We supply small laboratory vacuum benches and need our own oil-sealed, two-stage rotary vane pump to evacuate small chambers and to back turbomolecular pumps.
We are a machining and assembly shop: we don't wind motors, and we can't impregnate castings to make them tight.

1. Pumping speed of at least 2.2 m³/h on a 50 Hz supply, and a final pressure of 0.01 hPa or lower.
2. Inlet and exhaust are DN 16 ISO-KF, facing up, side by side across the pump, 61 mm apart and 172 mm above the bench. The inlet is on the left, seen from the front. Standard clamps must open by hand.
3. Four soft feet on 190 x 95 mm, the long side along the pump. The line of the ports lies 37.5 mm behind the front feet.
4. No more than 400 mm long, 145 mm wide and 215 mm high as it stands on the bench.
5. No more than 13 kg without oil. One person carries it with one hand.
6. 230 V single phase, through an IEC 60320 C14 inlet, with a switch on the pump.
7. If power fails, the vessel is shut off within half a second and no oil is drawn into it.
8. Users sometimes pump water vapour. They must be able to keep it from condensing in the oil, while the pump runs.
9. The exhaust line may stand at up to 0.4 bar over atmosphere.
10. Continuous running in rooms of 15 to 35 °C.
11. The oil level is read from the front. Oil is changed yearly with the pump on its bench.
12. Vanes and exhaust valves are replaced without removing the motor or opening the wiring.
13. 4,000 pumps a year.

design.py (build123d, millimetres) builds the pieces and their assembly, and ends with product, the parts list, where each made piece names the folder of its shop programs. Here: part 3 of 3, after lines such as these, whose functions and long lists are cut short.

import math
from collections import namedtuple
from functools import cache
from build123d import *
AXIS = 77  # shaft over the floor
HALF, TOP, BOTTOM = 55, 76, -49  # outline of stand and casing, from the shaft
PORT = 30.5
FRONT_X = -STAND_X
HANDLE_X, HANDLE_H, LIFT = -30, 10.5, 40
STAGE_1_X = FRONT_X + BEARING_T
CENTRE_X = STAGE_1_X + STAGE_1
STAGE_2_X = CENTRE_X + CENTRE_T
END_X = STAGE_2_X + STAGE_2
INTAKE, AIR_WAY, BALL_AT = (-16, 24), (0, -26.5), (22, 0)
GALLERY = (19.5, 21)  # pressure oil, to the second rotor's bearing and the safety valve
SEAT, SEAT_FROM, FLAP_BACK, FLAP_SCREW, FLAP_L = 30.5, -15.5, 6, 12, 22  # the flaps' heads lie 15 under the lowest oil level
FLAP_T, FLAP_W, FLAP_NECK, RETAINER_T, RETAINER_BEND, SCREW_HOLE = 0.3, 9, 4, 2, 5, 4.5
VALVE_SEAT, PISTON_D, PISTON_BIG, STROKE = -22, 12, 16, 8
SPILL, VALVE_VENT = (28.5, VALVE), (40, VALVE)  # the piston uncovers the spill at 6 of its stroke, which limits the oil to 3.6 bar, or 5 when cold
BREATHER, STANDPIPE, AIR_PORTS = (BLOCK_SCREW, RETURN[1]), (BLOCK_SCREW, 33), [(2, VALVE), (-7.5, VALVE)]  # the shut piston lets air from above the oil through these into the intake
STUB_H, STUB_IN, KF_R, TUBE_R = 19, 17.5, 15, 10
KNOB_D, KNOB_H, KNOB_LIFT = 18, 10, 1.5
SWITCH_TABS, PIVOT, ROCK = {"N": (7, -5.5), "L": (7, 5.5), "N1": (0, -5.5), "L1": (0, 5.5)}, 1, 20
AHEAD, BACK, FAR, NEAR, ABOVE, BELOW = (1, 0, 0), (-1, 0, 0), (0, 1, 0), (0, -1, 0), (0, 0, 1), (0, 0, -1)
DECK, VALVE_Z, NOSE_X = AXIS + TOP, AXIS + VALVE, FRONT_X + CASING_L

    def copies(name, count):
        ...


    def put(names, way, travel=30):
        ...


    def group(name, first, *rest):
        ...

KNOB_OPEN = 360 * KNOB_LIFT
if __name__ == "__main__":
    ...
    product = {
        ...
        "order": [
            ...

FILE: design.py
            group("first rotor", "First rotor-1", put(copies("Vane spring", 2), FAR, 45), put("First vane-1", FAR), put("First vane-2", NEAR)),  # a hand holds the vanes in until the stator is over them
            group("second rotor", "Second rotor-1", put("Vane spring-3", FAR, 45), put("Second vane-1", FAR), put("Second vane-2", NEAR)),
            group("oil vanes", "Oil vane-1", put("Oil vane spring", NEAR), put("Oil vane-2", NEAR)),
            group("bearing plate", "Bearing plate-1", put("Gallery plug-1", NEAR)),
            group("centre plate", "Centre plate-1", put("Gallery plug-2", NEAR), put("Gallery plug-3", (0, *(v / math.hypot(*GALLERY) for v in GALLERY)))),
            group("oil return", "Return block-1", put(["Hose fitting", "Union nut", "Blanking cap"], AHEAD)),
            *[group(f"stub {k}", f"Port stub-{k}", put(f"Stub O-ring-{k}", BELOW)) for k in (1, 2)],
            group("pump", "Stand-1", put("Shaft seal", BACK), put("Felt ring", BACK),
                  put("@piston", FAR, 90), put("Valve spring", FAR, 50), put("Valve plug ring", FAR), put("Valve plug", FAR), put("@knob", FAR, 40), put("Knob stop screw", BACK),
                  put("Plug ring-1", NEAR), put("Screw plug-1", NEAR),
                  put("Non-return ball", AHEAD), put(["Ball spring", "Intake O-ring", *copies("Rear dowel", 2)], AHEAD), put("@bearing plate", AHEAD, 60),
                  put("@first rotor", AHEAD, 70), put("First stator", AHEAD, 50), put("@centre plate", AHEAD), put(copies("Front dowel", 2), AHEAD),
                  put("@second rotor", AHEAD, 40), put("Second stator", AHEAD, 40), put("End plate", AHEAD), put("@oil vanes", AHEAD), put("Oil strainer", AHEAD), put("Oil pump cover", AHEAD), put(copies("Unit bolt", 4), AHEAD, 110),
                  put(copies("Exhaust flap", 2), NEAR), put(copies("Flap retainer", 2), NEAR), put("Oil baffle", NEAR), put(copies("Flap screw", 2), NEAR),
                  {"put": ["Key-1"], "path": [[0, 0, 4], [-20, 0, 0]]}, put("Coupling hub-2", BACK), put("Hub screw-2", ABOVE, 70), put("Coupling spider", BACK)),
            group("casing", "Oil casing-1", put("Glass O-ring", AHEAD), put("Sight glass", AHEAD), put("Glass frame", AHEAD), put(copies("Frame screw", 6), AHEAD),
                  put("Plug ring-2", AHEAD), put("Screw plug-2", AHEAD)),
            group("filler", "Filler plug-1", put("Filler O-ring", BELOW)),
            {"put": ["Base plate-1"]}, put(copies("Foot", 4), BELOW), put("@drive", ABOVE), put(copies("Base screw", 2), BELOW),
            put("@pump", AHEAD, 50), put(copies("Stand screw ring", 2), AHEAD, 100), put(copies("Stand screw", 2), AHEAD, 130),
            put("Casing O-ring", AHEAD, 110), put("@casing", AHEAD, 120), put([*copies("Casing screw", 3), "Long casing screw"], AHEAD, 130),
            put("Block O-ring", ABOVE), put("@oil return", ABOVE), put("Block screw", ABOVE),
            put("@stub 1", ABOVE), put("@stub 2", ABOVE), put("Strainer", ABOVE), put("Handle", ABOVE, 85),             *[put([f"Stop {part}-{k}" for k in pair], way) for pair, way in (((1, 2), NEAR), ((3, 4), FAR)) for part in ("sleeve", "washer", "screw")], put("@filler", ABOVE),
        ],
        "show": [
            {"move": {"handle": LIFT}, "seconds": 0.8},
            {"move": {"handle": 0}, "seconds": 0.6},
            {"move": {"switch": ROCK}, "seconds": 0.2},
            {"move": {"motor": 360, "safety valve": STROKE}, "seconds": 1, "steady": True},
            {"move": {"motor": 1440, "ballast": KNOB_OPEN, "non-return": 1, "flap 2": 4}, "seconds": 3, "steady": True},
            {"move": {"switch": 0, "safety valve": 0, "non-return": 0, "flap 2": 0}, "seconds": 0.6},
        ],
        "fills": [{"in": "Oil casing-1", "of": "mineral oil", "litres": 0.4}],
        "spec": {
            "mates": [[f"Port stub-{k + 1}", "KF16 flange", [0, side * PORT, DECK + STUB_H], ABOVE] for k, side in enumerate((-1, 1))],
            "vacuum": ["Port stub-1", "Stub O-ring-1", "Strainer-1", "Stand-1", "Screw plug-1", "Plug ring-1", "Valve piston-1", "Valve O-ring-1", "Piston O-ring-1", "Intake O-ring-1", "Bearing plate-1", "First stator-1",
                       "First rotor-1", "Centre plate-1", "Second stator-1", "Second rotor-1", "End plate-1", *copies("First vane", 2), *copies("Second vane", 2), *copies("Vane spring", 3)],
            "mbar": 0.003, "bar": 0.5, "meets": ["air", "water vapour", "mineral oil"], "range_c": [12, 40], "rpm": 2850, "watts": 150, "volts": 230, "ip": 40, "grams": 11500,
            "loads": [{"on": "Handle-1", "newtons": 120, "way": ABOVE}, {"joint": "motor", "newton_metres": 0.5}, {"in": "Oil casing-1", "bar": 0.5}],
            "flows": [
                {"of": "air", "bar": 1, "in": [0, -PORT, DECK + 16], "out": [STAGE_1_X + 5, INTAKE[0], VALVE_Z], "open": {"safety valve": STROKE}, "shut": {"safety valve": 0}, "bore": 5},
                {"of": "air", "bar": 0.5, "in": [STAGE_2_X + 6, 6 - SEAT, AXIS + FLAP_SCREW - FLAP_L], "out": [0, PORT, DECK + 16], "open": {"flap 2": RETAINER_BEND}},
                {"of": "air", "bar": 1, "in": [0, HALF + KNOB_H - 2, AXIS], "out": [CENTRE_X, AIR_WAY[0], AXIS + AIR_WAY[1]], "open": {"ballast": KNOB_OPEN, "non-return": 1}, "shut": {"ballast": 0, "non-return": 1}},
                {"of": "air", "bar": 1, "in": [FRONT_X - 2, BREATHER[0], AXIS + BREATHER[1]], "out": [STAGE_1_X - 5, INTAKE[0], VALVE_Z], "open": {"safety valve": 0}, "shut": {"safety valve": STROKE}},
                {"of": "mineral oil", "bar": 5, "in": [END_X, GALLERY[0], AXIS + GALLERY[1]], "out": [FRONT_X - 1, SPILL[0], VALVE_Z], "open": {"safety valve": STROKE}},
            ],
        },
    }
